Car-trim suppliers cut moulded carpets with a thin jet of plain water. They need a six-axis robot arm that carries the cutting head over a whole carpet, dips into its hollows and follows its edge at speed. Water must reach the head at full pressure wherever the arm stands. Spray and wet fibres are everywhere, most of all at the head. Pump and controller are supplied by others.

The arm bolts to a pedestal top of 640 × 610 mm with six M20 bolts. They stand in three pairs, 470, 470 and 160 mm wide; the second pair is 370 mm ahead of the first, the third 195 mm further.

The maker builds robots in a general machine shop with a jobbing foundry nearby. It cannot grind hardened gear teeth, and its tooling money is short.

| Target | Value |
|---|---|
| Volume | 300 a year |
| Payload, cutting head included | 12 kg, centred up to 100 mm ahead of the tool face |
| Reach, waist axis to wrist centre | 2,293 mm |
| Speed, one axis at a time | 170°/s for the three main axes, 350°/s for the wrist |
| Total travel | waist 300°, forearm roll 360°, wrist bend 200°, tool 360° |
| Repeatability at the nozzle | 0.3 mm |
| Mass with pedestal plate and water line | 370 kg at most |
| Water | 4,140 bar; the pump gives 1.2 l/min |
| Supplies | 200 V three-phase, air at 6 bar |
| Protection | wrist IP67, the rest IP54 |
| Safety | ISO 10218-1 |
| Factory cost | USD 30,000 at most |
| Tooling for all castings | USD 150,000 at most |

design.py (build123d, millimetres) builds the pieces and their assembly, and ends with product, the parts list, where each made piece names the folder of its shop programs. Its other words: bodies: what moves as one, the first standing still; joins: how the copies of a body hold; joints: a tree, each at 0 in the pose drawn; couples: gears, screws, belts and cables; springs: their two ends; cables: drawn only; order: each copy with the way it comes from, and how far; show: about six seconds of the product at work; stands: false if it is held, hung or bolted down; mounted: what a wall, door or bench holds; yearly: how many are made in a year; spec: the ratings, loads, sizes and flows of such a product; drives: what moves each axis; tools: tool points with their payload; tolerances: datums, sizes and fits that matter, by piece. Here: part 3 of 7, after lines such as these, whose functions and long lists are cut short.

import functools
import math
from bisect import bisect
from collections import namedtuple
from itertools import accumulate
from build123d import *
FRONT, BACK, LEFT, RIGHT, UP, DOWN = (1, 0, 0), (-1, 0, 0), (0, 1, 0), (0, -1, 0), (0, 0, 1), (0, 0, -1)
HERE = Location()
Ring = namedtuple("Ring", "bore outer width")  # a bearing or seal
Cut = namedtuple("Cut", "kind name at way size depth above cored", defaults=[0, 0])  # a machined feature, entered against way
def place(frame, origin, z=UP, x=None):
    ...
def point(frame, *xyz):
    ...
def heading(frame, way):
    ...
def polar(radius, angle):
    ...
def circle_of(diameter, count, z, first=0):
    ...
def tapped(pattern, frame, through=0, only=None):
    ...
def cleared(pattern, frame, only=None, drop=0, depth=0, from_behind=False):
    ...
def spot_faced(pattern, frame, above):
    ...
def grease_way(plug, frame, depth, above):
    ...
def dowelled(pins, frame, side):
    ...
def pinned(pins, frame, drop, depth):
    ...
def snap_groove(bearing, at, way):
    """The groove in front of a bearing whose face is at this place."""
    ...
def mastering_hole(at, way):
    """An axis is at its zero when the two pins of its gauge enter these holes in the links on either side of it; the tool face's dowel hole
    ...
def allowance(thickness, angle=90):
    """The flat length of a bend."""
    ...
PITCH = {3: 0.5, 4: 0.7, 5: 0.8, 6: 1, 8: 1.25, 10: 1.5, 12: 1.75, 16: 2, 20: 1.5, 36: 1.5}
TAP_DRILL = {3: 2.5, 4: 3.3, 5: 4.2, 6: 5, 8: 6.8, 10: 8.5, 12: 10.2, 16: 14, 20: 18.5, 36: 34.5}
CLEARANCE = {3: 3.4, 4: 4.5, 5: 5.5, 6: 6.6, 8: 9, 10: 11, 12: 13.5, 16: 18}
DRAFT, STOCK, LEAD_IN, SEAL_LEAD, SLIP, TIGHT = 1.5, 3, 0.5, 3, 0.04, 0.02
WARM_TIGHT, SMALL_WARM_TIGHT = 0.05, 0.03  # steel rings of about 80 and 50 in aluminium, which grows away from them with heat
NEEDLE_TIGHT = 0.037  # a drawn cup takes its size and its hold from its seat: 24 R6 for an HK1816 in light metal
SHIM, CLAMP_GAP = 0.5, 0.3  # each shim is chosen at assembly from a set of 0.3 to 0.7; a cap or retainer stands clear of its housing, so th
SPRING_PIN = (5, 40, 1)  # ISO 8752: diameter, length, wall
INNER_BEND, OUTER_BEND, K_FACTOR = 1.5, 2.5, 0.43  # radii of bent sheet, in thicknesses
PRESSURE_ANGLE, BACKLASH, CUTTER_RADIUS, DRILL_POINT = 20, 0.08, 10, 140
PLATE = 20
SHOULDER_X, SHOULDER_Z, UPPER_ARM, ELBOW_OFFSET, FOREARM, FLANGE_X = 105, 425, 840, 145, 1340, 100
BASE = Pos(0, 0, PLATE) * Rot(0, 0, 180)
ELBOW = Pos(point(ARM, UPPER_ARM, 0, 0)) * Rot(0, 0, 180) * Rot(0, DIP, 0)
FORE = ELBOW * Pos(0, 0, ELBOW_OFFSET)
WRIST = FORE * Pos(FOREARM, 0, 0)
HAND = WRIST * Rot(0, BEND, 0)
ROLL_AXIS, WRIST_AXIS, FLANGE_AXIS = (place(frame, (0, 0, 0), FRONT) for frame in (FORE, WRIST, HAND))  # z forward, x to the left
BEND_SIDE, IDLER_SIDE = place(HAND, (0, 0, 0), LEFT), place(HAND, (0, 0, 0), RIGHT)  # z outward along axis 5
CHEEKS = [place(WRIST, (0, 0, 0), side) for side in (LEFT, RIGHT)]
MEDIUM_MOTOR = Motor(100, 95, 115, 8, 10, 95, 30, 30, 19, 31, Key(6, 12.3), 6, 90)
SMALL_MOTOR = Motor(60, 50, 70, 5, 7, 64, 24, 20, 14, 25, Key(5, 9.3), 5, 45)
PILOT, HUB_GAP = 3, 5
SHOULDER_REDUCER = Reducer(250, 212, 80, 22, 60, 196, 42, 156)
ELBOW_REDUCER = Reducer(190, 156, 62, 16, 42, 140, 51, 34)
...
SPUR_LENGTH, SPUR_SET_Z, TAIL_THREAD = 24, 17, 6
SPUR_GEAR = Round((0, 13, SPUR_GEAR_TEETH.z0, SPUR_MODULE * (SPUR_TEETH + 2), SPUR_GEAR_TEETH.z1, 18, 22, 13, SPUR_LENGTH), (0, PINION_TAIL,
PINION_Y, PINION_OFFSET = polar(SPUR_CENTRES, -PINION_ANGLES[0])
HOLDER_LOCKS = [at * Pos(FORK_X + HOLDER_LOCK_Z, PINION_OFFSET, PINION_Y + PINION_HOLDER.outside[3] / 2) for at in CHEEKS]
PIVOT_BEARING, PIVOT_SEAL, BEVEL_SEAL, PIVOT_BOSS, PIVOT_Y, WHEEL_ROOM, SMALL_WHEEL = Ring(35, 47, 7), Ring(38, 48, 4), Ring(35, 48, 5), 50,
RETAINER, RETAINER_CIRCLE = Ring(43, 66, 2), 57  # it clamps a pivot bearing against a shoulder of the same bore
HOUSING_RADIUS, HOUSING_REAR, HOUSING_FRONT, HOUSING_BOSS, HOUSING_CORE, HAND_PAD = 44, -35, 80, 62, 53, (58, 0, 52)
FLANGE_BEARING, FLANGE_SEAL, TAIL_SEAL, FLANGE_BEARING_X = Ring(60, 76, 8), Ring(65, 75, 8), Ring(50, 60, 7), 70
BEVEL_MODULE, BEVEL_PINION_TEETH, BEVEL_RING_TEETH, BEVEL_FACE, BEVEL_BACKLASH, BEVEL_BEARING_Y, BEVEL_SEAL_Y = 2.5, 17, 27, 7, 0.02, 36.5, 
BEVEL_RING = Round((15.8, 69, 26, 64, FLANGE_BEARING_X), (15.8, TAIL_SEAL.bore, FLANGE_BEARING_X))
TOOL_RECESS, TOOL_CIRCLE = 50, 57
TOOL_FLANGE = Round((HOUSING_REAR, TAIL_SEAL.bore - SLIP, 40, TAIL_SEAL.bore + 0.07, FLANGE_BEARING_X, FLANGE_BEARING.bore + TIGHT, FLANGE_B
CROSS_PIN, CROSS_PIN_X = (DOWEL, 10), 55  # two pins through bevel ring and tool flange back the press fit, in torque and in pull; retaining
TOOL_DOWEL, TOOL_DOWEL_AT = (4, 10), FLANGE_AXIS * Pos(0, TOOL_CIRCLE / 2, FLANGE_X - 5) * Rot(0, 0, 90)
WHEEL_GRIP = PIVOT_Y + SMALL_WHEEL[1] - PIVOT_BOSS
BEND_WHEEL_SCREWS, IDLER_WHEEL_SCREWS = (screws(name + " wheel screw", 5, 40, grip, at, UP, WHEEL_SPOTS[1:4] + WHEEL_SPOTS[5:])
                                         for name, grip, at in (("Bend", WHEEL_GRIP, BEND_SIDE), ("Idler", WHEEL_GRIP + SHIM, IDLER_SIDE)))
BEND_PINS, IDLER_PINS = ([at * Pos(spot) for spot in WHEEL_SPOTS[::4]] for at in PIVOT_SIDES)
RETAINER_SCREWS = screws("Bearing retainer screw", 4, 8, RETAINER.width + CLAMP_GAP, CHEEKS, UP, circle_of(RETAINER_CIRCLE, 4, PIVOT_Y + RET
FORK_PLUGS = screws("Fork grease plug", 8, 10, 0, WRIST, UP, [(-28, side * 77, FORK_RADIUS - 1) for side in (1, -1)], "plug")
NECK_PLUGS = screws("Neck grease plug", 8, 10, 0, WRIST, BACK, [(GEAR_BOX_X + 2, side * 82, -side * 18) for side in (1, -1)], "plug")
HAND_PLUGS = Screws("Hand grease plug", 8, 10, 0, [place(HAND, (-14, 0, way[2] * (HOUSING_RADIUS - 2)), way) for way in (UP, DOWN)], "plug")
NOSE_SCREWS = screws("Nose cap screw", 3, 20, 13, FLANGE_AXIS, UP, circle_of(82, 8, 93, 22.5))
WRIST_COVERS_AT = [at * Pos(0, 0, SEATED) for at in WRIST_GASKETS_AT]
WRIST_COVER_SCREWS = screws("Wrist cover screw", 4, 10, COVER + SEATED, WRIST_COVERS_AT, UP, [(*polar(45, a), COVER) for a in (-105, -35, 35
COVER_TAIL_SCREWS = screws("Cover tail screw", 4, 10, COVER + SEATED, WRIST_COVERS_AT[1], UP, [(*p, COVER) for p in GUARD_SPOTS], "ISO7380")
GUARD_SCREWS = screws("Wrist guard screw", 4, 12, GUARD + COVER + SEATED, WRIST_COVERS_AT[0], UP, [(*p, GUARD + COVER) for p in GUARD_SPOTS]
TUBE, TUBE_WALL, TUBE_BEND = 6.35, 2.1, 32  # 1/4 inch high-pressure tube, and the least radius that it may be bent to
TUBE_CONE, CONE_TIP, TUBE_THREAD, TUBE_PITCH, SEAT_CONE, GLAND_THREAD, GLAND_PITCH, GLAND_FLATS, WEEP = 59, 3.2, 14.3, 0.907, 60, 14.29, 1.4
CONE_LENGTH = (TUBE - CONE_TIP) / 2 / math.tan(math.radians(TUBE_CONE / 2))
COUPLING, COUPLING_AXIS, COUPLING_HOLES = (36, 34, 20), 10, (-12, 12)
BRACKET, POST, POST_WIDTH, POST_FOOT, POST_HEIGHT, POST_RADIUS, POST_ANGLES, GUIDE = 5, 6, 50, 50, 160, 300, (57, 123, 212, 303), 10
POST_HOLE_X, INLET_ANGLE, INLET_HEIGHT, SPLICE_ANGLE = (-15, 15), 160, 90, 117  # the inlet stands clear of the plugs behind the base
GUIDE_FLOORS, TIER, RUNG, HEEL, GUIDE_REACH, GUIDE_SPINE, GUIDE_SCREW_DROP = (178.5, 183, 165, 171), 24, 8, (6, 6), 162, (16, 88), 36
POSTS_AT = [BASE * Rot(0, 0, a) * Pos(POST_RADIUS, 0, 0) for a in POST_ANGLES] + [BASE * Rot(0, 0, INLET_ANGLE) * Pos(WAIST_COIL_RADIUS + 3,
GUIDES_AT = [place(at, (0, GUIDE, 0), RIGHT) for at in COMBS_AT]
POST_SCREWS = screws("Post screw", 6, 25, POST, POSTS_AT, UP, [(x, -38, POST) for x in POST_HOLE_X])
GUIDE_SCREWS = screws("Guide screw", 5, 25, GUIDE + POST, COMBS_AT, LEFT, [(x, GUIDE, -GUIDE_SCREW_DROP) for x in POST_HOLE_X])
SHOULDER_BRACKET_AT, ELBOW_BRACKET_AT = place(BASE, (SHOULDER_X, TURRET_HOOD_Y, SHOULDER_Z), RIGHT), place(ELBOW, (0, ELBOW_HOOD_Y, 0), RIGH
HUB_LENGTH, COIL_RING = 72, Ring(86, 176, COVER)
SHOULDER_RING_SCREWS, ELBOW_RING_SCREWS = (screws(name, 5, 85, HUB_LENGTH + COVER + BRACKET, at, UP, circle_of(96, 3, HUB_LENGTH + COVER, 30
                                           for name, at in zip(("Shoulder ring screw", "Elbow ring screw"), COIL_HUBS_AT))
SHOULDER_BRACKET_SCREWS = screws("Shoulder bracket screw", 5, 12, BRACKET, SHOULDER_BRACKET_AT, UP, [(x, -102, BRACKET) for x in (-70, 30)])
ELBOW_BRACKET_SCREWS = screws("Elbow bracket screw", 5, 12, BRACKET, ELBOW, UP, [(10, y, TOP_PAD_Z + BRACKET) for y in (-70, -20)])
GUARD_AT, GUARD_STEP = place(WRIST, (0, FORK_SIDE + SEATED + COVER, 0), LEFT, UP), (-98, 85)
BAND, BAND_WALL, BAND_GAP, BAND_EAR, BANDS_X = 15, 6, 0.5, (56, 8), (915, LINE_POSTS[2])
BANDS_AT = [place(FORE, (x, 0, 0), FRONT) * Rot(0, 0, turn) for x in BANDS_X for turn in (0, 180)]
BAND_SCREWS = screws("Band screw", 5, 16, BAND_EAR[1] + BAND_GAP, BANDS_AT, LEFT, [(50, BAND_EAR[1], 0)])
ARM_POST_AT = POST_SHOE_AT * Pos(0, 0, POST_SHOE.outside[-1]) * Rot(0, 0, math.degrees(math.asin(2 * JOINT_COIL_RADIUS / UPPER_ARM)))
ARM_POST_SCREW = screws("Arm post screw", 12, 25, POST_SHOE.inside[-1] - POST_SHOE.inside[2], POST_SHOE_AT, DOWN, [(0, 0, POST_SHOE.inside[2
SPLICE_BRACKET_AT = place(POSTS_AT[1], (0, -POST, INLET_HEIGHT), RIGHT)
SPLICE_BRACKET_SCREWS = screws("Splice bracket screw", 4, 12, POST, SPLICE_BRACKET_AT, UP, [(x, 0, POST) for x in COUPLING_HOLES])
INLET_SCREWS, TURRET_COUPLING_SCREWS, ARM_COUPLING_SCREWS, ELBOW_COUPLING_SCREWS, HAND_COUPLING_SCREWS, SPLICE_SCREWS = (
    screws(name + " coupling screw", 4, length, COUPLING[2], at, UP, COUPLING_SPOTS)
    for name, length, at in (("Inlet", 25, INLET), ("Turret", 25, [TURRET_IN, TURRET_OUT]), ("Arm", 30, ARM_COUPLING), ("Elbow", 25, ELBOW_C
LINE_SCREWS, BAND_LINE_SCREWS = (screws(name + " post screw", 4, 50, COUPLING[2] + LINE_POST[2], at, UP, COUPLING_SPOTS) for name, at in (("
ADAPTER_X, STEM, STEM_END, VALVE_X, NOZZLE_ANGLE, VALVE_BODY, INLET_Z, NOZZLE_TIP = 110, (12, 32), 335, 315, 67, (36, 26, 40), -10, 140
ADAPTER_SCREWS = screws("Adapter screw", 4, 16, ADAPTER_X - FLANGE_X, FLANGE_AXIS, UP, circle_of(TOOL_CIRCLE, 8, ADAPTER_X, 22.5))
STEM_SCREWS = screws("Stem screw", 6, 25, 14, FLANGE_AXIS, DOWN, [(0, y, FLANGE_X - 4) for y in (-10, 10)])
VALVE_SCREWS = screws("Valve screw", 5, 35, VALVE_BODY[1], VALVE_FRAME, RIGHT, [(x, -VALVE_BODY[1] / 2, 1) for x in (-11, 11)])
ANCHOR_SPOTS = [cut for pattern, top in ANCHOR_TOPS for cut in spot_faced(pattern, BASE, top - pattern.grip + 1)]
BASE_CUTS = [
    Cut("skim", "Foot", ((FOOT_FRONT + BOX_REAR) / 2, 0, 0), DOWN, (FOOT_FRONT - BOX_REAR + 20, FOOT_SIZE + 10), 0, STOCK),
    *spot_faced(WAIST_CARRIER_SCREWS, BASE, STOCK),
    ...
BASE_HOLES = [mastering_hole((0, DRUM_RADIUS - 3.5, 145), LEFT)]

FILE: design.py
ELBOW_CUTS = [
    Cut("skim", "Hood face", (22, WING_Y, 68), RIGHT, (264, 356), 0, STOCK),
    *[Cut(kind, name, point(ELBOW.inverse() * at, 0, 0, -CARTRIDGE), RIGHT, d, depth) for at in WRIST_MOTORS_AT
      for kind, name, d, depth in (("seat", "Pinion cartridge pilot", CARTRIDGE_SEAT, 1 - CARTRIDGE_BEARINGS_Z[0] - CARTRIDGE), ("bore", "Pinion room", MOTOR_PINION.outside[3] + 4, 52))],
    Cut("face", "Elbow motor seat", (ELBOW.inverse() * ELBOW_MOTOR_AT).position, RIGHT, (MEDIUM_MOTOR.frame + 4, MEDIUM_MOTOR.frame + 4), 0, 20),
    *motor_seat("Elbow motor", MEDIUM_MOTOR, ELBOW_MOTOR_AT, ELBOW, 44, MEDIUM_MOTOR.shaft_length + 1, "step"),
    *tapped(WRIST_MOTOR_SCREWS, ELBOW), *tapped(ELBOW_MOTOR_SCREWS, ELBOW, ELBOW_CHAMBER_Y - ELBOW_SEAT_Y), *tapped(ELBOW_HOOD_SCREWS, ELBOW, WING), *tapped(JUNCTION_SCREWS, ELBOW),
    Cut("drill", "Air hose", AIR_HOLE, RIGHT, 6.8, WING + 1),
    Cut("face", "Reducer face", (0, ELBOW_FACE_Y, 0), LEFT, 204, 0, STOCK, ELBOW_REDUCER.body - 10),
    Cut("seat", "Elbow reducer pilot", (0, ELBOW_FACE_Y, 0), LEFT, ELBOW_REDUCER.body, ELBOW_REDUCER.length - ELBOW_REDUCER.flange_to + 1, 0, ELBOW_CHAMBER),
    Cut("seat", "Sleeve seal", (0, ELBOW_CHAMBER_Y, 0), LEFT, ELBOW_SEAL.outer, ELBOW_SEAL.width + 0.5, 1),
    Cut("bore", "Sleeve", (0, ELBOW_CHAMBER_Y, 0), LEFT, ELBOW_DRIVE.sleeve + 2, 19),
    Cut("face", "Stop lug", (84.5, 110, 96.5), LEFT, (62, 68), 0, STOCK),
    *tapped(ELBOW_CASE_SCREWS, ELBOW), *tapped(ELBOW_STOP_SCREW, ELBOW), *grease_way(GEAR_CASE_PLUG, ELBOW, 24, STOCK), mastering_hole((90, BARREL_RADIUS, ELBOW_OFFSET), LEFT),
    Cut("face", "Barrel front", (BARREL_FRONT, 0, ELBOW_OFFSET), FRONT, 2 * BARREL_RADIUS + 2, 0, 50, BARREL_BORE - 2 * STOCK),
    Cut("seat", "Roll bearings", (BARREL_FRONT, 0, ELBOW_OFFSET), FRONT, ROLL_BEARING.outer, BARREL_FRONT - ROLL_BACK, 0, BARREL_BORE - 2 * STOCK),
    *tapped(ROLL_CAP_SCREWS, ELBOW),
    Cut("face", "Barrel rear", (BARREL_REAR, 0, ELBOW_OFFSET), BACK, 2 * BARREL_RADIUS + 2, 0, 24, BARREL_BORE - 2 * STOCK),
    Cut("step", "Rear cap pilot", (BARREL_REAR, 0, ELBOW_OFFSET), BACK, BARREL_BORE, 8, 0, BARREL_BORE - 2 * STOCK),
    *tapped(REAR_CAP_SCREWS, ELBOW), *grease_way(ELBOW_PLUGS, ELBOW, 44, STOCK),
    Cut("skim", "Bracket pad", (10, -50, TOP_PAD_Z), UP, (40, 100), 0, 6), *tapped(ELBOW_BRACKET_SCREWS, ELBOW)]
ELBOW_HOOD_CUTS = [Cut("skim", "Flange", (22, HOOD_FACE_Y, 68), LEFT, (264, 356), 0, STOCK), *cleared(ELBOW_HOOD_SCREWS, ELBOW, from_behind=True), *tapped(ELBOW_RING_SCREWS, ELBOW, HOOD_ROOF)]
FOREARM_PADS = [*[Cut("face", "Line pad", (x, 0, PAD_Z), UP, (36, 56), 0, STOCK) for x in LINE_POSTS[:2]], *tapped(LINE_SCREWS, FORE)]
FOREARM_HOLES = [*cleared(ROOT_SCREWS, FORE, from_behind=True), *cleared(NECK_SCREWS, FORE, from_behind=True), *dowelled(ROOT_DOWELS, FORE, -1), *dowelled(NECK_DOWELS, FORE, 1),
                 mastering_hole((ROOT_X + FLANGE_THICKNESS / 2, ROLL_SPINDLE.outside[-2] / 2, 0), LEFT)]
NECK_CUTS = [
    Cut("skim", "Fork face", (FORK_X, 0, 0), FRONT, (GEAR_BOX[0] + 8, GEAR_BOX[1] + 8), 0, STOCK + 2),
    Cut("bore", "Tube gear room", (FORK_X, 0, 0), FRONT, TUBE_TIP + 3, FORK_X - GEAR_ROOM_X, 0, FOREARM_BORE),
    Cut("seat", "Tube bearing", (GEAR_ROOM_X, 0, 0), FRONT, OUTER_BEARING.outer - WARM_TIGHT, GEAR_ROOM_X - NECK_BEARING_X, 0, FOREARM_BORE),
    Cut("bore", "Inner ring relief", (NECK_BEARING_X, 0, 0), FRONT, OUTER_BEARING.outer - 6, 1, 0, FOREARM_BORE), Cut("bore", "Socket room", (NECK_BEARING_X, 0, 0), FRONT, OUTER_BEARING.bore + 2, 9, 0, FOREARM_BORE),
    snap_groove(OUTER_BEARING, (NECK_BEARING_X + OUTER_BEARING.width, 0, 0), FRONT),
    *[Cut("bore", name, (WRIST.inverse() * at).position, FRONT, d, depth) for at in HOLDERS_AT
      for name, d, depth in (("Spur gear room", SPUR_GEAR.outside[3] + 4, FORK_X - GEAR_ROOM_X), ("Pinion nut room", 18, SPUR_LENGTH + TAIL_THREAD + 2))],
    *cleared(FORK_SCREWS, WRIST, from_behind=True), *dowelled(FORK_DOWELS, WRIST, 1),
    Cut("skim", "Forearm face", (NECK_X - FOREARM, 0, 0), BACK, (NECK_FLANGE + 6, NECK_FLANGE + 6), 0, STOCK + 2),
    *tapped(NECK_SCREWS, WRIST, FLANGE_THICKNESS + 1), *dowelled(NECK_DOWELS, WRIST, -1)]
NECK_SPOTS = spot_faced(FORK_SCREWS, WRIST, 40) + spot_faced(NECK_PLUGS, WRIST, 40)
NECK_CUTS += [hole._replace(at=(GEAR_ROOM_X, hole.at.Y, hole.at.Z), way=FRONT) for hole in tapped(NECK_PLUGS, WRIST, GEAR_ROOM_X - GEAR_BOX_X + STOCK)]

FORK_CUTS = [
    Cut("skim", "Neck face", (FORK_X, 0, 0), BACK, (GEAR_BOX[0] + 8, GEAR_BOX[1] + 8), 0, STOCK + 2),
    Cut("seat", "Tube bearing", (FORK_X, 0, 0), BACK, INNER_BEARING.outer - WARM_TIGHT, INNER_BEARING.width, 0, FORK_CORE),
    Cut("bore", "Inner ring relief", (FORK_X + INNER_BEARING.width, 0, 0), BACK, RING_RELIEF, 1, 0, FORK_CORE),
    Cut("step", "Pipe seal", (PIPE_SEAL_X, 0, 0), BACK, PIPE_SEAL.outer, PIPE_SEAL.width, 0, FORK_CORE),
    Cut("step", "Guide pipe", (PIPE_SEAL_X + PIPE_SEAL.width, 0, 0), BACK, PIPE + 2 * SLIP, PIPE_END_X - PIPE_SEAL_X - PIPE_SEAL.width, 0, FORK_CORE),
    Cut("bore", "Hose way", (PIPE_END_X, 0, 0), BACK, PIPE_BORE, 10, 0, FORK_CORE),
    *[Cut(kind, name, (WRIST.inverse() * at).position, BACK, d, depth) for at in HOLDERS_AT for kind, name, d, depth in (
        ("step", "Pinion holder pilot", HOLDER_SEAT, HOLDER_LENGTH + 1), ("tap", "Pinion holder", HOLDER_THREAD, HOLDER_THREAD_LENGTH + 2), ("bore", "Pinion shank", NEEDLE_BEARING.outer + 1, NEEDLE_Z),
        ("step", "Needle bearing", NEEDLE_BEARING.outer - NEEDLE_TIGHT, NEEDLE_Z + NEEDLE_BEARING.width), ("bore", "Pinion room", PINION_OVER_TEETH + 2, PINION_TIP + 1))],
    *tapped(FORK_SCREWS, WRIST), *dowelled(FORK_DOWELS, WRIST, -1),
    *[cut for side in (LEFT, RIGHT) for cut in (
        Cut("face", "Cover face", (FORK_X + FORK_FLANGE + 112, side[1] * FORK_SIDE, 0), side, (224, 130), 0, 9),
        Cut("bore", "Wheel room", Vector(side) * FORK_SIDE, side, WHEEL_ROOM, FORK_SIDE - PIVOT_Y + CLAMP_GAP),
        Cut("window", "Lightening pocket", (-80, side[1] * FORK_SIDE, side[1] * 19), side, (50, 36, 8), 30),
        Cut("window", "Setting window", (FORK_X + TOMMY_Z, side[1] * FORK_SIDE, -side[1] * PINION_OFFSET), side, (8, 24, 3.5), 12),
        Cut("step", "Pivot bearing", Vector(side) * (PIVOT_Y - CLAMP_GAP), side, PIVOT_BEARING.outer - SMALL_WARM_TIGHT, PIVOT_BEARING.width - CLAMP_GAP),
        Cut("bore", "Pivot shoulder", Vector(side) * (PIVOT_Y - PIVOT_BEARING.width), side, RETAINER.bore, 13),
        Cut("groove", "Pivot seal", Vector(side) * (FORK_GAP + PIVOT_SEAL.width + 0.5), side, PIVOT_SEAL.outer, PIVOT_SEAL.width + 1))],
    *[Cut("tap", "Holder lock", (at.position.X, math.copysign(FORK_SIDE, at.position.Y), at.position.Z), heading(at, UP), 5, 9) for at in (WRIST.inverse() * p for p in HOLDER_LOCKS)],
    *grease_way(FORK_PLUGS, WRIST, 26, STOCK), mastering_hole((-45, 62, FORK_RADIUS), UP),
    *tapped(RETAINER_SCREWS, WRIST), *tapped(WRIST_COVER_SCREWS, WRIST), *tapped(COVER_TAIL_SCREWS, WRIST), *tapped(GUARD_SCREWS, WRIST)]
HOUSING_CUTS = [
    Cut("skim", "Nose", (HOUSING_FRONT, 0, 0), FRONT, (100, 110), 0, STOCK + 2),
    Cut("seat", "Flange bearing", (HOUSING_FRONT, 0, 0), FRONT, FLANGE_BEARING.outer, HOUSING_FRONT - FLANGE_BEARING_X, 0, HOUSING_CORE),
    Cut("bore", "Bevel ring room", (FLANGE_BEARING_X, 0, 0), FRONT, 72, 55, 0, HOUSING_CORE), *tapped(NOSE_SCREWS, HAND),
    Cut("skim", "Tail", (HOUSING_REAR, 0, 0), BACK, (100, 100), 0, STOCK + 2),
    Cut("seat", "Tail seal", (HOUSING_REAR, 0, 0), BACK, TAIL_SEAL.outer, TAIL_SEAL.width + 1, 0, HOUSING_CORE),
    *[Cut("skim", "Pivot boss", Vector(side) * PIVOT_BOSS, side, (HOUSING_BOSS + 4, HOUSING_BOSS + 4), 0, STOCK + 1) for side in (LEFT, RIGHT)],
    Cut("step", "Trunnion pilot", (0, PIVOT_BOSS, 0), LEFT, SMALL_HYPOID.bore, PILOT + 1), *tapped(BEND_WHEEL_SCREWS, HAND), *pinned(BEND_PINS, HAND, WHEEL_GRIP, SPRING_PIN[1] - WHEEL_GRIP + 1),
    Cut("seat", "Bevel seal", (0, -PIVOT_BOSS, 0), RIGHT, BEVEL_SEAL.outer, PIVOT_BOSS - BEVEL_SEAL_Y),
    Cut("step", "Idler bearing", (0, -BEVEL_SEAL_Y, 0), RIGHT, PIVOT_BEARING.outer, BEVEL_SEAL_Y - BEVEL_BEARING_Y + SHIM),  # its outer ring floats
    Cut("bore", "Bevel pinion room", (0, -BEVEL_SEAL_Y, 0), RIGHT, 45.5, 32),
    Cut("skim", "Coupling pad", HAND_PAD, UP, (48, 44), 0, STOCK), *tapped(HAND_COUPLING_SCREWS, HAND), *grease_way(HAND_PLUGS, HAND, 18, STOCK), mastering_hole((4, 0, HOUSING_RADIUS), UP)]
WAIST_CARRIER_HOLES, WAIST_INPUT_HOLES = tapped(WAIST_CARRIER_SCREWS, WAIST_AT) + tapped(WAIST_SLEEVE_SCREWS, WAIST_AT), tapped(WAIST_GEAR_SCREWS, WAIST_AT)
ELBOW_CARRIER_HOLES, ELBOW_INPUT_HOLES = tapped(ELBOW_CARRIER_SCREWS, ELBOW_CARRIER_AT) + tapped(ELBOW_SLEEVE_SCREWS, ELBOW_CARRIER_AT), tapped(ELBOW_GEAR_SCREWS, ELBOW_AT)
SHOULDER_CARRIER_HOLES = tapped(SHOULDER_CARRIER_SCREWS, SHOULDER_CARRIER_AT)
PLATE_HOLES = [cut for pattern in (*ANCHORS, POST_SCREWS) for cut in tapped(pattern, BASE * Pos(0, 0, -PLATE), PLATE)]
PLATE_HOLES += [Cut("drill", "Drain", (-60, 0, PLATE), UP, 22, PLATE + 1)]  # under the hollow base
PLATE_BOLTS = [Cut("drill", "Pedestal bolt", (x, y, PLATE), UP, 22, PLATE + 1) for x, y in ((-370, -235), (-370, 235), (0, -235), (0, 235), (195, -80), (195, 80))]
PANEL_HOLES = [*cleared(PANEL_SCREWS, PANEL_AT), *cleared(STANDOFF_SCREWS, PANEL_AT), *cleared(PANEL_EARTH_SCREW, PANEL_AT), *tapped(UNIT_SCREWS, PANEL_AT, PANEL),
               *[Cut("drill", "Connector", (PANEL_AT.inverse() * at).position, UP, UNIT_BARREL + 0.5, PANEL + 1) for at in PANEL_UNITS]]
JUNCTION_HOLES = [*cleared(JUNCTION_SCREWS, JUNCTION_AT), *tapped(TRUNK_CONNECTOR_SCREWS, JUNCTION_AT, PANEL),
                  *[Cut("drill", "Connector", (JUNCTION_AT.inverse() * at).position, UP, UNIT_BARREL + 0.5, PANEL + 1) for at in TRUNK_ENDS_AT]]
GASKET_HOLES = [*cleared(PANEL_SCREWS, GASKET_AT), Cut("window", "Window", (0, 0, GASKET), UP, (*WINDOW, 8), GASKET + 1)]
WRIST_COVER_HOLES = cleared(WRIST_COVER_SCREWS, WRIST_COVERS_AT[0], 6) + cleared(COVER_TAIL_SCREWS, WRIST_COVERS_AT[1])
WRIST_GASKET_HOLES = [*WRIST_COVER_HOLES, Cut("drill", "Wheel room", (0, 0, GASKET), UP, WHEEL_ROOM, GASKET + 1)]
STOP_DOG_HOLES = cleared(STOP_DOG_SCREWS, STOP_DOG_AT) + [Cut("ream", "Stop dowel", point(STOP_DOG_AT.inverse() * at, 0, 0, STOP_DOWEL[1]), UP, STOP_DOWEL[0], DOG_THICKNESS + 0.5) for at in STOP_DOWELS_AT]
GUIDE_SLOTS = [Cut("window", "Guide slot", (x, -POST, (min(GUIDE_FLOORS) + max(GUIDE_FLOORS)) / 2 - GUIDE_SCREW_DROP), RIGHT, (CLEARANCE[5], max(GUIDE_FLOORS) - min(GUIDE_FLOORS) + 7, 2.5), POST + 1) for x in POST_HOLE_X]
POST_HOLES = cleared(POST_SCREWS, POSTS_AT[0], 2) + GUIDE_SLOTS + tapped(INLET_SCREWS, POSTS_AT[4], POST)
GUIDE_HOLES = cleared(GUIDE_SCREWS, GUIDES_AT[0], 2, depth=GUIDE)
SPLICE_BRACKET_HOLES = cleared(SPLICE_BRACKET_SCREWS, SPLICE_BRACKET_AT) + tapped(SPLICE_SCREWS, SPLICE_BRACKET_AT, POST)
SHOULDER_BRACKET_HOLES = [*cleared(SHOULDER_RING_SCREWS, SHOULDER_BRACKET_AT, drop=HUB_LENGTH + COVER, depth=BRACKET), *cleared(SHOULDER_BRACKET_SCREWS, SHOULDER_BRACKET_AT),
                          *tapped(TURRET_COUPLING_SCREWS, SHOULDER_BRACKET_AT, BRACKET)]
ELBOW_BRACKET_HOLES = [*cleared(ELBOW_RING_SCREWS, ELBOW_BRACKET_AT, drop=HUB_LENGTH + COVER, depth=BRACKET), *cleared(ELBOW_BRACKET_SCREWS, ELBOW_BRACKET_AT),
                       *tapped(ELBOW_COUPLING_SCREWS, ELBOW_BRACKET_AT, BRACKET), Cut("drill", "Centre", (0, 0, BRACKET), UP, 70, BRACKET + 1)]
GUARD_HOLES = cleared(GUARD_SCREWS, GUARD_AT)
REAR_CAP_HOLES = cleared(REAR_CAP_SCREWS, ROLL_AXIS) + [Cut("drill", "Air hose", (-REAR_CAP.outside[1] / 2, 0, CAP_HOLE_X), BACK, 8, 30)] + tapped(GEAR_CASE_DRAIN, ROLL_AXIS, 10)
REAR_CAP_GROOVE = snap_groove(INNER_BEARING, (0, 0, HUB_BEARING_Z + INNER_BEARING.width), UP)
SPINDLE_GROOVE = snap_groove(BEND_BEARING, (0, 0, HUB_NUT_Z), UP)
HUB_NUT_HOLES = [Cut("drill", "Pin spanner", spot, UP, 3, 4) for spot in circle_of(76, 4, HUB_NUT_WIDTH)]
SPINDLE_HOLES = tapped(ROLL_WHEEL_SCREWS, ROLL_AXIS) + tapped(ROOT_SCREWS, ROLL_AXIS, FLANGE_THICKNESS) + dowelled(ROOT_DOWELS, ROLL_AXIS, 1)
BEND_HUB_HOLES = [hole._replace(at=(hole.at.X, hole.at.Y, BEND_HUB.outside[0]), way=DOWN) for hole in tapped(BEND_HUB_SCREWS, ROLL_AXIS * Rot(0, 0, PINION_ANGLES[0]), BEND_BACK - BEND_HUB.outside[0])]
FLANGE_HUB_HOLES = tapped(FLANGE_HUB_SCREWS, ROLL_AXIS * Rot(0, 0, PINION_ANGLES[1]), 9)
SMALL_WHEEL_HOLES, TRUNNION_HOLES, SHIM_SPOTS = (cleared(BEND_WHEEL_SCREWS, at, drop=drop, depth=depth) + pinned(BEND_PINS, at, drop, depth + 0.5) for at, drop, depth in (
    (BEND_SIDE * Pos(0, 0, PIVOT_Y), 0, SMALL_WHEEL[1]), (BEND_SIDE, SMALL_WHEEL[1], PIVOT_Y - PIVOT_BOSS), (BEND_SIDE * Pos(0, 0, PIVOT_Y), SMALL_WHEEL[1] - SHIM, SHIM)))
SMALL_SHIM_HOLES = [hole._replace(size=CLEARANCE[5]) for hole in SHIM_SPOTS]
LARGE_SHIM_HOLES, RETAINER_HOLES = cleared(ROLL_WHEEL_SCREWS, WHEELS_AT[0]), cleared(RETAINER_SCREWS, CHEEKS[0] * Pos(0, 0, PIVOT_Y), 4)
BEVEL_PINION_HOLES = tapped(IDLER_WHEEL_SCREWS, IDLER_SIDE) + pinned(IDLER_PINS, IDLER_SIDE, WHEEL_GRIP + SHIM, SPRING_PIN[1] - WHEEL_GRIP)
CARTRIDGE_HOLES = cleared(WRIST_MOTOR_SCREWS, WRIST_MOTORS_AT[0], 4, SMALL_MOTOR.flange, CARTRIDGE)
TOMMY_HOLES = [Cut("drill", "Tommy hole", spot, Vector(spot[:2]).normalized(), 4, 6) for spot in circle_of(HOLDER_SEAT, 8, TOMMY_Z)]
SMALL_SHIM, LARGE_SHIM, PRELOAD_SHIM = (Ring(bore + 0.2, outer, SHIM) for bore, outer in ((SMALL_HYPOID.bore, SMALL_HYPOID.hub), (LARGE_HYPOID.bore, LARGE_HYPOID.hub), (ROLL_BEARING.bore, ROLL_SEAL.bore)))
ELBOW_COVER_HOLES = [*cleared(ELBOW_COVER_SCREWS, ELBOW_COVER_AT), Cut("drill", "Spare cable port", (ELBOW_COVER_AT.inverse() * COVER_PLUG_AT).position, UP, COVER_PLUG.outside[3], COVER + 1)]
SIDE_GASKET_HOLES = [*cleared(SIDE_COVER_SCREWS, SIDE_GASKET_AT), Cut("window", "Window", (0, 0, GASKET), UP, (*SIDE_WINDOW, 8), GASKET + 1)]
ARM_GASKET_HOLES = [*cleared(ARM_COVER_SCREWS, ARM_GASKET_AT), Cut("window", "Window", (0, 0, GASKET), UP, (*ARM_WINDOW, 12), GASKET + 1)]
RING_PIN_HOLES, FLANGE_PIN_HOLES = ([Cut("ream", "Cross pin", (way[0] * outer / 2, 0, CROSS_PIN_X), way, CROSS_PIN[0], round((outer - bore) / 2) + 0.5) for way in (FRONT, BACK)]
                                    for outer, bore in ((BEVEL_RING.outside[3], BEVEL_RING.inside[1]), (TOOL_FLANGE.outside[3], TOOL_FLANGE.inside[1])))
TOOL_HOLES = tapped(ADAPTER_SCREWS, FLANGE_AXIS) + FLANGE_PIN_HOLES + [Cut("ream", "Tool dowel", (0, TOOL_CIRCLE / 2, FLANGE_X), UP, TOOL_DOWEL[0], 5.5)]
ADAPTER_HOLES = cleared(ADAPTER_SCREWS, FLANGE_AXIS, from_behind=True) + cleared(STEM_SCREWS, FLANGE_AXIS) + [Cut("ream", "Tool dowel", (0, TOOL_CIRCLE / 2, FLANGE_X), DOWN, TOOL_DOWEL[0], 5.5)]
STEM_HOLES = tapped(STEM_SCREWS, HAND) + tapped(VALVE_SCREWS, HAND, STEM[0])
BAND_HOLES = cleared(BAND_SCREWS, BANDS_AT[0], 1) + tapped(BAND_SCREWS, BANDS_AT[1], BAND_EAR[1], 1) + tapped(BAND_LINE_SCREWS, BANDS_AT[2], 14)
LINE_POST_HOLES = [Cut("drill", "Coupling screw", (0, y, LINE_POST[2]), UP, CLEARANCE[4], LINE_POST[2] + 1) for y in COUPLING_HOLES]
ARM_POST_HOLES = tapped(ARM_COUPLING_SCREWS, ARM_POST_AT) + tapped(ARM_POST_SCREW, ARM_POST_AT)

# ---------------------------------------------------------------- Shapes that many pieces share


def cross_section(x, y0, y1, z0, z1, n, mid, slope, side):
    """The outline across X at x: y0 to y1 wide at height mid, z0 to z1 high. n: 2 an ellipse, 3 full, 6 nearly square; (above, below) if they differ. Both halves lean in from mid by slope, the draft."""
    y, half, edges = (y0 + y1) / 2, (y1 - y0) / 2, []
    for high, power in zip((z1 - mid, z0 - mid), n if isinstance(n, tuple) else (n, n)):
        if abs(high) < 1e-6:
            edges.append(Edge.make_line((x, y1, mid), (x, y0, mid)))
            continue
        lean = min(slope * abs(high), 0.6 * half)
        turns = [k * math.pi / 400 for k in range(401)]
        rise = [abs(math.sin(t)) ** (2 / power) if 0 < k < 400 else 0 for k, t in enumerate(turns)]
        fine = [Vector(x, y + (half - lean * r) * math.copysign(abs(math.cos(t)) ** (2 / power), math.cos(t)), mid + high * r) for t, r in zip(turns, rise)]
        run = [0, *accumulate((b - a).length for a, b in zip(fine, fine[1:]))]
        spots = [(bisect(run, s := run[-1] * k / 12) - 1, s) for k in range(1, 12)]
        points = [fine[0], *(fine[i] + (fine[i + 1] - fine[i]) * ((s - run[i]) / (run[i + 1] - run[i])) for i, s in spots), fine[-1]]
        ways = [Vector(0, -lean, way * high).normalized() * (run[-1] / 12) for way in (1, -1)]
        edges.append(Edge.make_spline(points, ways, parameters=list(range(13)), scale=False))
    return Wire([edges[side < 0], Edge.make_line((x, y0, mid), (x, y1, mid))] if side else edges)


def rounded(s, depth, how):
    """Rows that close the end s over depth: a "dome", a barrel about "y" or "z" (which narrows at its tip, for draft), or "flat" with an edge of that radius."""
    x, y0, y1, z0, z1, n, mid = s
    y, out = (y0 + y1) / 2, []
    for f in (0.12, 0.2, 0.3, 0.4, 0.5, 0.6, 0.7, 0.8, 0.87, 0.93, 0.97, 0.99, 1):
        fy, fz = {"dome": (f, f), "y": (1, f), "z": (f, 1 - (1 - f) ** 4 * 1.3), "flat": (1, 1)}[how]
        edge = abs(depth) * (1 - f) * (how == "flat")
        out.append((x + depth * (1 - math.sqrt(1 - f * f)), y + (y0 - y) * fy + edge, y + (y1 - y) * fy - edge, mid + (z0 - mid) * fz + edge, mid + (z1 - mid) * fz - edge, n, mid))
    return out

def even(rows):
    """Rows at even steps, on curves that pass through the given ones and never overshoot them: a loft through uneven sections bulges."""
    flat = [(*r[:5], *(r[5] if isinstance(r[5], tuple) else (r[5], r[5])), r[6]) for r in rows]
    steps = [math.hypot(b[0] - a[0], max(abs(v - u) for u, v in zip(a[1:5], b[1:5]))) for a, b in zip(flat, flat[1:])]
    rates = [[(v - u) / h for u, v in zip(a, b)] for a, b, h in zip(flat, flat[1:], steps)]
    slopes = [rates[0], *([2 * p * q / (p + q) if p * q > 0 else 0 for p, q in zip(a, b)] for a, b in zip(rates, rates[1:])), rates[-1]]
    out, count = [], min(max(round(sum(steps) / 15), 20), 40)
    for i in range(count):
        s, k = i * sum(steps) / (count - 1), 0
        while k < len(steps) - 1 and s > steps[k]:
            s, k = s - steps[k], k + 1
        t, h = s / steps[k], steps[k]
        r = [(1 + 2 * t) * (1 - t) ** 2 * a + t * (1 - t) ** 2 * h * p + t * t * (3 - 2 * t) * b + t * t * (t - 1) * h * q for a, b, p, q in zip(flat[k], flat[k + 1], slopes[k], slopes[k + 1])]
        out.append((*r[:5], (r[5], r[6]), r[7]))
    return out


def laid(rows, wall, start, end, past):
    rows = [(*r[:5], r[5] if len(r) > 5 else 2.5, r[6] if len(r) > 6 else (r[3] + r[4]) / 2) for r in rows]
    if wall:
        slope = lambda k, i: (rows[min(k + 1, len(rows) - 1)][i] - rows[max(k - 1, 0)][i]) / (rows[min(k + 1, len(rows) - 1)][0] - rows[max(k - 1, 0)][0])
        rows = [(r[0], *(r[i] + wall * math.hypot(1, slope(k, i)) * (1 if i % 2 else -1) for i in range(1, 5)), *r[5:]) for k, r in enumerate(rows)]
    for way, how in ((1, start), (-1, end)):
        first, rest = (rows[0], rows[1:]) if way > 0 else (rows[-1], rows[-2::-1])
        first = (first[0] + way * (wall if how else -past * bool(wall)), *first[1:])
        rows = ((rounded(first, way * max(how[0] - wall, 1), how[1]) if how else [first]) + rest)[::way]
    return even(rows)


def body(rows, wall=0.0, start=None, end=None, side=0, past=1.0, draft=1.5, at=Plane.XY):
    """A smooth solid along X through rows (x, y0, y1, z0, z1, n, mid); n and mid may be left off; mid = z0 (a flat bottom) is for solid bodies with square or dome ends only.
    start, end: (depth, "dome", "y", "z" or "flat") closes that end inside the first or last x, round or with an edge radius, and the next row lies further in than depth; None cuts it square and leaves it open.
    With wall: the room inside, which runs past an open end. side: 1 or -1 gives only what lies above or below mid; a room then reaches 1 past it, so that a half shell is the one less the other. at: where X, Y and Z lie."""
    rows = [(*r[:6], r[6] - side * bool(wall)) for r in laid(rows, wall, start, end, past)]
    near = [(rows[max(k - 1, 0)], rows[min(k + 1, len(rows) - 1)]) for k in range(len(rows))]
    steep = [min(math.hypot(1, max(abs(b[1] - a[1]), abs(b[2] - a[2])) / (b[0] - a[0])), 4) for a, b in near]
    return Solid.make_loft([at * cross_section(*r, math.tan(math.radians(draft)) * s, side) for r, s in zip(rows, steep)])


def outline(circles, inset=0.0):
    """The face inside a band laid anticlockwise round circles; a negative radius is a hollow corner."""
    circles = [(Vector(x, y), r - inset) for x, y, r in circles]
    normals = [math.degrees(math.atan2((b - a).Y, (b - a).X) - math.acos((ra - rb) / (b - a).length)) for (a, ra), (b, rb) in zip(circles, circles[1:] + circles[:1]) if a != b]
    with BuildSketch() as sketch:
        if not normals:
            with Locations(circles[0][0]):
                Circle(circles[0][1])
        else:
            with BuildLine():
                for k, (centre, r) in enumerate(circles):
                    turn = (normals[k] - normals[k - 1]) % 360 - 360 * (r < 0)
                    ThreePointArc(*[centre + Vector(polar(r, normals[k - 1] + turn * f)) for f in (0, 0.5, 1)])
                    following, next_r = circles[(k + 1) % len(circles)]
                    Line(centre + Vector(polar(r, normals[k])), following + Vector(polar(next_r, normals[k])))
            make_face()
    face = sketch.sketch.face()
    return face if face.normal_at().Z > 0 else -face


def rim_face(circles, inside):
    """The face between an outline and a face inside it."""
    return Face(outline(circles).outer_wire(), [inside.outer_wire()])


def ring_face(ring):
    return rim_face([(0, 0, ring.outer / 2)], outline([(0, 0, ring.bore / 2)]))


def box_outline(x0, x1, y0, y1, r):
    return [(x0 + r, y0 + r, r), (x1 - r, y0 + r, r), (x1 - r, y1 - r, r), (x0 + r, y1 - r, r)]


def pad_outline(x, size, r):
    return box_outline(x - size[0] / 2, x + size[0] / 2, -size[1] / 2, size[1] / 2, r)


def drafted(circles, start, end, edge=0.0, inset=0.0):
    """A cast body from z = start, where it has its outline, narrowing to z = end, where its edge is rounded."""
    with BuildPart() as block:
        extrude(outline(circles, inset), amount=abs(end - start), taper=DRAFT)
        if edge:
            fillet(block.faces().sort_by(Axis.Z)[-1].edges(), edge)
    return Pos(0, 0, start) * (block.part.solid() if end > start else block.part.solid().mirror(Plane.XY))


def sideways(circles, start, end, edge=0.0, inset=0.0):
    """The same from y = start to y = end, with its outline in x and z."""
    return Plane.XZ.location * drafted(circles, -start, -end, edge, inset)


def polygon(points, plane=Plane.XY):
    return plane.location * Face(Wire.make_polygon([Vector(*p) for p in points]))


def about_x(profile):
    """A solid of revolution from (x, radius) points."""
    return Solid.revolve(polygon(profile), 360, Axis.X)


def between_ends(rear, front):
    """The room between two end faces, at these x, that are drafted both ways from z = 0."""
    lean = 100 * math.tan(math.radians(DRAFT))
    return Solid.extrude(polygon([(rear, 0), (rear + lean, -100), (front - lean, -100), (front, 0), (front - lean, 100), (rear + lean, 100)], Plane.XZ.offset(100)), (0, 200, 0))


def lying(profile):
    """A round casting that lies in the parting z = 0."""
    rear, front = profile[0][0], profile[-1][0]
    return (about_x([(rear - 1, 0), (rear - 1, profile[0][1]), *profile[1:-1], (front + 1, profile[-1][1]), (front + 1, 0)]) & between_ends(rear, front)).solids()[0]


def side_profile(steps, outward):
    """(radius, z) along the outside or the bore of a turned shape, with a lead-in on each corner that stands out."""
    zs, radii, points = steps[::2], [d / 2 for d in steps[1::2]], []
    for k, r in enumerate(radii):
        for z, beside, way in ((zs[k], k - 1, 1), (zs[k + 1], k + 1, -1)):
            rise = (r - radii[beside]) * outward if 0 <= beside < len(radii) else r
            broken = rise >= 2 * LEAD_IN and zs[k + 1] - zs[k] > 2 * LEAD_IN
            points += [(r - outward * LEAD_IN, z), (r, z + way * LEAD_IN)][::way] if broken else [(r, z)]
    return points


def half_section(shape, outside=None):
    floor = shape.inside[0] if shape.inside else shape.outside[-1]
    bore = side_profile(shape.inside, -1)
    if floor > shape.outside[0]:
        bore = [(0, shape.outside[0]), (0, floor)] + [(r, floor) for r, _ in bore[1:2]] + bore[2:]
    return polygon((outside or side_profile(shape.outside, 1)) + bore[::-1], Plane.XZ)


@functools.cache
def cutter(kind, size, depth, above):
    """The room that a machined feature takes, with its mouth on z = 0."""
    with BuildPart() as room:
        if isinstance(size, tuple):
            with BuildSketch(Plane.XY.offset(-depth)):
                if kind == "skim":
                    Rectangle(*size)
                else:
                    RectangleRounded(*size[:2], size[2] if kind == "window" else CUTTER_RADIUS)
            extrude(amount=depth + above + 0.2)
        else:
            r, top = size / 2, above + 0.2 * (kind != "groove")
            wall = [(r + LEAD_IN + 0.2, 0.2), (r, -LEAD_IN), (r, -depth)] if kind == "seat" else [(r, top), (r, -depth)]
            if kind in ("tap", "ream"):
                core, deeper = pilot_hole(kind, size)
                wall += [(core / 2, -depth), (core / 2, -depth - deeper)]
            tip = wall[-1][0] / math.tan(math.radians(DRILL_POINT / 2)) if kind in ("tap", "ream", "drill") else 0
            revolve(polygon([(0, wall[0][1]), *wall, (0, wall[-1][1] - tip)], Plane.XZ), Axis.Z)
    return room.part


def pilot_hole(kind, size):
    """The drill under a tap or reamer, and how much deeper it goes."""
    return (TAP_DRILL[size], 2 * PITCH[size]) if kind == "tap" else (size - (0.2 if size <= 13 else 0.25), 0.5)


def room_of(cut):
    return place(HERE, cut.at, cut.way) * cutter(cut.kind, cut.size, cut.depth, cut.above)


def machine(cuts):
    """Takes the faces and bores one by one, then each kind of hole, out of the part that is being built."""
    holes = ("spot", "drill", "tap", "ream")
    for batch in [[c] for c in cuts if c.kind not in holes] + [[c for c in cuts if c.kind == kind] for kind in holes]:
        if batch:
            add([room_of(c) for c in batch], mode=Mode.SUBTRACT)


def tooth_gaps(gear):
    """What the hob takes: the ring outside an involute gear's outline, with a tooth on +x."""
    pitch, angle = gear.module * gear.teeth / 2, math.radians(PRESSURE_ANGLE)
    base, involute = pitch * math.cos(angle), lambda a: math.tan(a) - a
    half = lambda r: math.degrees((math.pi * gear.module / 2 - gear.backlash) / (2 * pitch) + involute(angle) - involute(math.acos(min(1, base / r))))
    radii, step = (pitch - 1.25 * gear.module, pitch, pitch + 1.05 * gear.module), 360 / gear.teeth
    edges = []
    for k in range(gear.teeth):
        rising, falling = [polar(r, k * step - half(r)) for r in radii], [polar(r, k * step + half(r)) for r in radii[::-1]]
        edges += [Edge.make_three_point_arc(*rising), Edge.make_line(rising[-1], falling[0]), Edge.make_three_point_arc(*falling), Edge.make_line(falling[-1], polar(radii[0], (k + 1) * step - half(radii[0])))]
    return Pos(0, 0, gear.z0) * Face(Wire.make_circle(pitch + 3 * gear.module), [Wire(edges)])


def cut_teeth(gear):
    extrude(Pos(0, 0, -1) * tooth_gaps(gear), amount=gear.z1 - gear.z0 + 2, dir=UP, mode=Mode.SUBTRACT)


def cut_keyway(key, z0, z1):
    with Locations((key.reach / 2, 0, (z0 + z1) / 2)):
        Box(key.reach, key.width, z1 - z0, mode=Mode.SUBTRACT)


def spline_section(tube):
    """A bore for a drive tube, with two tongues that enter its slots."""
    with BuildSketch() as sketch:
        Circle((tube - GROUND_OFF) / 2)
        with PolarLocations(tube / 2, 2):
            Rectangle(2 * DRIVE_WALL - 0.4, TONGUE, mode=Mode.SUBTRACT)
    return sketch.sketch


def cut_spline(tube, blank):
    extrude(Pos(0, 0, blank.inside[0]) * spline_section(tube), amount=blank.inside[-1] - blank.inside[0], mode=Mode.SUBTRACT)


def bevel_cones(teeth, mate):
    """Cone distance, and the root, pitch and tip cones' angles in radians."""
    distance, pitch = BEVEL_MODULE * math.hypot(teeth, mate) / 2, math.atan2(teeth, mate)
    return distance, pitch - math.atan(1.2 * BEVEL_MODULE / distance), pitch, pitch + math.atan(0.9 * BEVEL_MODULE / distance)


def bevel_flank(teeth, mate, cone):
    """The line from the apex along the flank of the gap that lies on +x, on that cone: a spherical involute."""
    pitch = bevel_cones(teeth, mate)[2]
    base = math.asin(math.sin(pitch) * math.cos(math.radians(PRESSURE_ANGLE)))
    unrolled = lambda c: math.acos(min(1, math.cos(c) / math.cos(base))) / math.sin(base) - math.acos(min(1, math.tan(base) / math.tan(c)))
    turn = (math.pi / 2 + BEVEL_BACKLASH / BEVEL_MODULE) / teeth + unrolled(cone) - unrolled(pitch)
    return Vector(math.sin(cone) * math.cos(turn), math.sin(cone) * math.sin(turn), math.cos(cone))


def bevel_profile(blank, teeth, mate):
    """The blank's outside, with the tip cone on its first step."""
    slope, (z, d) = math.tan(bevel_cones(teeth, mate)[3]), blank.outside[:2]
    return [(z * slope, z), (d / 2, d / 2 / slope), *side_profile(blank.outside, 1)[2:]]


def bevel_gap(teeth, mate):
    distance, root, pitch, tip = bevel_cones(teeth, mate)
    along = Vector(math.sin(pitch), 0, math.cos(pitch))
    lines = [bevel_flank(teeth, mate, root + (tip - root) * k / 5) for k in range(7)]
    sections = []
    for reach in (distance - BEVEL_FACE - 3, distance + 3):
        left = [v * (reach / v.dot(along)) for v in lines]
        right = [Vector(v.X, -v.Y, v.Z) for v in left]
        sections.append(Wire([Edge.make_spline(left), Edge.make_line(left[-1], right[-1]), Edge.make_spline(right[::-1]), Edge.make_line(right[0], left[0])]))
    return Solid.make_loft(sections, ruled=True)


def rounded_path(corners):
    """(start, middle, end) of the arc at each inner corner of a path of (point, radius)."""
    arcs = []
    for (a, _), (b, r), (c, _) in zip(corners, corners[1:], corners[2:]):
        u, v = (b - a).normalized(), (c - b).normalized()
        half = math.radians(u.get_angle(v)) / 2
        arcs.append((b - u * r * math.tan(half), b + (v - u).normalized() * r * (1 / math.cos(half) - 1), b + v * r * math.tan(half)))
    return arcs


def flat_of(sheet):
    corners = [(Vector(x, y), r) for x, y, r in sheet.corners]
    arcs = rounded_path(corners[-1:] + corners + corners[:1])
    with BuildSketch() as flat:
        with BuildLine():
            for last, arc in zip(arcs[-1:] + arcs, arcs):
                Line(last[2], arc[0])
                ThreePointArc(*arc)
        make_face()
    return flat.sketch


def bend_axis(thickness, angle):
    return thickness * (OUTER_BEND if angle > 0 else -INNER_BEND)


def leaves(sheet):
    """Each flat stretch of a bent sheet: from y, to y, and where the folds before it carry it."""
    t, at, start, out = sheet.thickness, HERE, -1000, []
    for y, angle in sheet.bends:
        out.append((start, y, at))
        pivot, start = bend_axis(t, angle), y + allowance(t, angle)
        at = at * Pos(0, y, pivot) * Rot(angle, 0, 0) * Pos(0, -start, -pivot)
    return out + [(start, 1000, at)]


def sheet_piece(sheet, holes):
    t, flat = sheet.thickness, flat_of(sheet).face()
    strip = lambda y0, y1: (flat & polygon([(-1000, y0), (1000, y0), (1000, y1), (-1000, y1)])).faces()[0]
    with BuildPart() as piece:
        for y0, y1, at in leaves(sheet):
            extrude(at * strip(y0, y1), amount=t, dir=heading(at, UP))
        for (y, angle), (_, _, at) in zip(sheet.bends, leaves(sheet)):
            zone = strip(y, y + allowance(t, angle)).bounding_box()
            edge = polygon([(zone.min.X, y, 0), (zone.max.X, y, 0), (zone.max.X, y, t), (zone.min.X, y, t)])
            revolve(at * edge, Axis(point(at, 0, y, bend_axis(t, angle)), heading(at, FRONT if angle > 0 else BACK)), abs(angle))
        machine(holes)
    return piece.part


def flat_piece(face, thickness, holes):
    with BuildPart() as piece:
        extrude(face, amount=thickness, dir=UP)
        machine(holes)
    return piece.part


def turned_piece(shape, holes=()):
    with BuildPart() as piece:
        revolve(half_section(shape), Axis.Z)
        machine(holes)
    return piece.part


def on_helix(tube, angle):
    return Vector(*polar(tube.radius, tube.start + angle), tube.rise * angle / tube.sweep)


def legs(tube):
    """The paths of corners before and after a tube's helix."""
    return [tube.before + [(on_helix(tube, 0), 0)], [(on_helix(tube, tube.sweep), 0)] + tube.after] if tube.radius else [tube.before]


def tube_path(tube):
    edges = []
    for k, leg in enumerate(legs(tube)):
        count = round(tube.sweep / 180) * k
        for half in range(count):
            ease = max(5, math.degrees(TUBE / tube.radius))
            angles = sorted([tube.sweep * (half + j / 12) / count for j in range(13)] + [ease] * (half == 0) + [tube.sweep - ease] * (half == count - 1))
            slopes = [tube.rise / math.radians(tube.sweep) * (0 < j < count) for j in (half, half + 1)]
            ways = [Vector(*polar(tube.radius, tube.start + a + 90), s).normalized() for a, s in zip((angles[0], angles[-1]), slopes)]
            edges.append(Edge.make_spline([on_helix(tube, a) for a in angles], ways, scale=False))
        last = leg[0][0]
        for arc in rounded_path(leg):
            edges += [Edge.make_line(last, arc[0]), Edge.make_three_point_arc(*arc)]
            last = arc[2]
        edges.append(Edge.make_line(last, leg[-1][0]))
    return Wire(edges)


def tube_ends(tube):
    """Each tip, with z along the tube."""
    corners = [p for p, _ in tube.before + tube.after]
    return [Plane(tip, z_dir=following - tip) for tip, following in ((corners[0], legs(tube)[0][1][0]), (corners[-1], legs(tube)[-1][-2][0]))]


def tube_piece(tube):
    """The outside and the bore swept along the centre line, and a coned tip on each end."""
    first, last = (end.offset(CONE_LENGTH).origin for end in tube_ends(tube))
    before, after = [(first, 0), *tube.before[1:]], list(tube.after)
    (after or before)[-1] = (last, 0)
    path, bore = tube_path(tube._replace(before=before, after=after)), TUBE / 2 - TUBE_WALL
    tip = Solid.revolve(polygon([(bore, 0), (CONE_TIP / 2, 0), (TUBE / 2, CONE_LENGTH), (bore, CONE_LENGTH)], Plane.XZ), 360, Axis.Z).faces().sort_by(Axis.Z)[:-1]
    with BuildPart() as piece:
        walls = [Solid.sweep(Face(Wire.make_circle(r, Plane(path @ 0, z_dir=path % 0))), path).faces().filter_by(GeomType.PLANE, reverse=True) for r in (TUBE / 2, bore)]
        add(Solid(Shell([*walls[0], *walls[1], *[end.location * face for end in tube_ends(tube) for face in tip]])), clean=False)
    return piece.part


def rod(diameter, z0, z1, mode=Mode.ADD, at=HERE):
    with Locations(at * Pos(0, 0, (z0 + z1) / 2)):
        Cylinder(diameter / 2, z1 - z0, mode=mode)


def hexagon(flats, z0, z1, mode=Mode.ADD, at=HERE):
    extrude(at * polygon([(*polar(flats / math.sqrt(3), 60 * k), z0) for k in range(6)]), amount=z1 - z0, dir=heading(at, UP), mode=mode)


# ---------------------------------------------------------------- Castings
# The pattern maker's small fillets, where a boss or rib meets a wall, are left out


def base_flanks(inset):
    """The wide middle of the base: notched on the left, and stepped down to the eye bolts. Its room leaves a column round each front anchor screw."""
    half, (top, bottom, floor), (ledge_x, ledge_z) = FOOT_SIZE / 2 - 1, FLANK_NOTCH, EYE_LEDGE
    with BuildPart() as flanks:
        add(drafted(box_outline(FLANK_REAR, FLANK_FRONT, -half, half, 20), -STOCK, FLANK_HEIGHT - inset, 4, inset))
        notch = [(-top - inset, FLANK_HEIGHT + 1), (-bottom - inset / 2, floor - inset), (bottom + inset / 2, floor - inset), (top + inset, FLANK_HEIGHT + 1)]
        extrude(polygon(notch, Plane.XZ), amount=FOOT_SIZE, dir=LEFT, mode=Mode.SUBTRACT)
        add(drafted(box_outline(ledge_x - 2 * inset, 250, -250, 250, 8), FLANK_HEIGHT + 1, ledge_z - inset, 4), mode=Mode.SUBTRACT)
        for side in (1, -1) if inset else ():
            near, far = ANCHOR_PITCH / 2 - ANCHOR_COLUMN[1] / 2 - inset, ANCHOR_PITCH / 2 + ANCHOR_COLUMN[1] / 2 + 4 * inset
            add(drafted(box_outline(ANCHOR_COLUMN[0] - inset, 250, *sorted((side * near, side * far)), 14), ledge_z + 1, -2 * STOCK), mode=Mode.SUBTRACT)
    return flanks.part


@functools.cache
def base_casting():
    box = box_outline(BOX_REAR - 2 * STOCK, 0, -BOX_WIDTH / 2, BOX_WIDTH / 2, 8)
    with BuildPart() as casting:
        add(drafted(box_outline(FOOT_FRONT - FOOT_SIZE, FOOT_FRONT, -FOOT_SIZE / 2, FOOT_SIZE / 2, 22), -STOCK, FOOT_HEIGHT))
        add(base_flanks(0))
        add(drafted([(0, 0, DRUM_RADIUS)], -STOCK, WAIST_OUT + PILOT + STOCK, 6))
        add(drafted(box, -STOCK, BOX_HEIGHT, 4))
        add(drafted([(*WAIST_STOP[:2], STOP_RIB), (BASE_WALL - DRUM_RADIUS, 0, STOP_RIB)], BOX_HEIGHT - 2, WAIST_STOP[2] + STOCK))
    return casting.part


@functools.cache
def base_core():
    """The base is hollow from below."""
    with BuildPart() as core:
        add(base_flanks(BASE_WALL))
        add(drafted([(0, 0, DRUM_RADIUS)], -STOCK, DECK_UNDERSIDE, 10, BASE_WALL + 2))
        add(drafted(box_outline(BOX_REAR + BASE_WALL, 0, BASE_WALL - BOX_WIDTH / 2, BOX_WIDTH / 2 - BASE_WALL, 12), -STOCK, BOX_HEIGHT - BASE_WALL, 5))
        add(drafted([(0, 0, BASE_HOLE / 2)], DECK_UNDERSIDE - 1, WAIST_OUT + 30))
    return core.part


def make_base():
    with BuildPart() as base:
        add(base_casting())
        add(base_core(), mode=Mode.SUBTRACT)
        machine(BASE_CUTS + ANCHOR_SPOTS + BASE_HOLES)
    return base.part


def turret_shell(inset):
    """The box behind the cheek, with its bevelled rear corner."""
    side_x, rear_x, rear_y = SHELL_BEVEL
    shift = inset * math.sqrt(2)
    with BuildPart() as shell:
        add(sideways(SHELL_OUTLINE, SPLIT_Y - STOCK, SHELL_Y - inset if inset else SHELL_Y + STOCK, 4, inset))
        extrude(polygon([(side_x + shift + 10, SHELL_Y + 10), (rear_x - 20, SHELL_Y + 10), (rear_x + shift - 20, rear_y - 20)]), amount=600, dir=UP, mode=Mode.SUBTRACT)
    return shell.part


@functools.cache
def turret_casting():
    parting, r = SPLIT_Y - STOCK, SKIRT_LEFT - SPLIT_Y + STOCK
    with BuildPart() as casting:
        loft([Pos(x, 0, z) * outline([(0, 0, radius), (radius + 1 - r, parting, r), (r - radius - 1, parting, r)])
              for x, z, radius in zip((0, SKIRT_SHIFT), (SKIRT_Z - 9, DECK_Z + 9), SKIRT_RADII)], ruled=True)
        stock = [(-200, SKIRT_Z - 1), (parting, SKIRT_Z - 5.5), (150, SKIRT_Z - STOCK), (150, DECK_Z), (parting, DECK_Z + 8), (-200, DECK_Z + STOCK)]
        extrude(polygon(stock, Plane.YZ), amount=250, both=True, mode=Mode.INTERSECT)
        add(sideways(TURRET_OUTLINE, parting, CHEEK_Y + STOCK, 3))
        extrude(polygon([(SHELL_BEVEL[0] + 10, SHELL_Y + 10, 250), (SHELL_BEVEL[1] - 20, SHELL_Y + 10, 250), (SHELL_BEVEL[1] - 20, SHELL_BEVEL[2] - 20, 250)]), amount=300, dir=UP, mode=Mode.SUBTRACT)
        add(turret_shell(0))
        add(sideways(box_outline(-188, 160, DECK_Z, SILL[1], 4), parting, SILL[0]))
        add(sideways(STUB_OUTLINE, CHEEK_Y - 10, DUCT_Y + STOCK))
        add(sideways([(*STUB_OUTLINE[1][:2], 24), (*SHOULDER_STOP, 19)], CHEEK_Y, 142 + STOCK))
        add(sideways([(SHOULDER_X, SHOULDER_Z, SHOULDER_REDUCER.body / 2 - STOCK)], CHEEK_Y + STOCK, SHOULDER_OUT - SHOULDER_REDUCER.length - 5, 4), mode=Mode.SUBTRACT)
    return casting.part
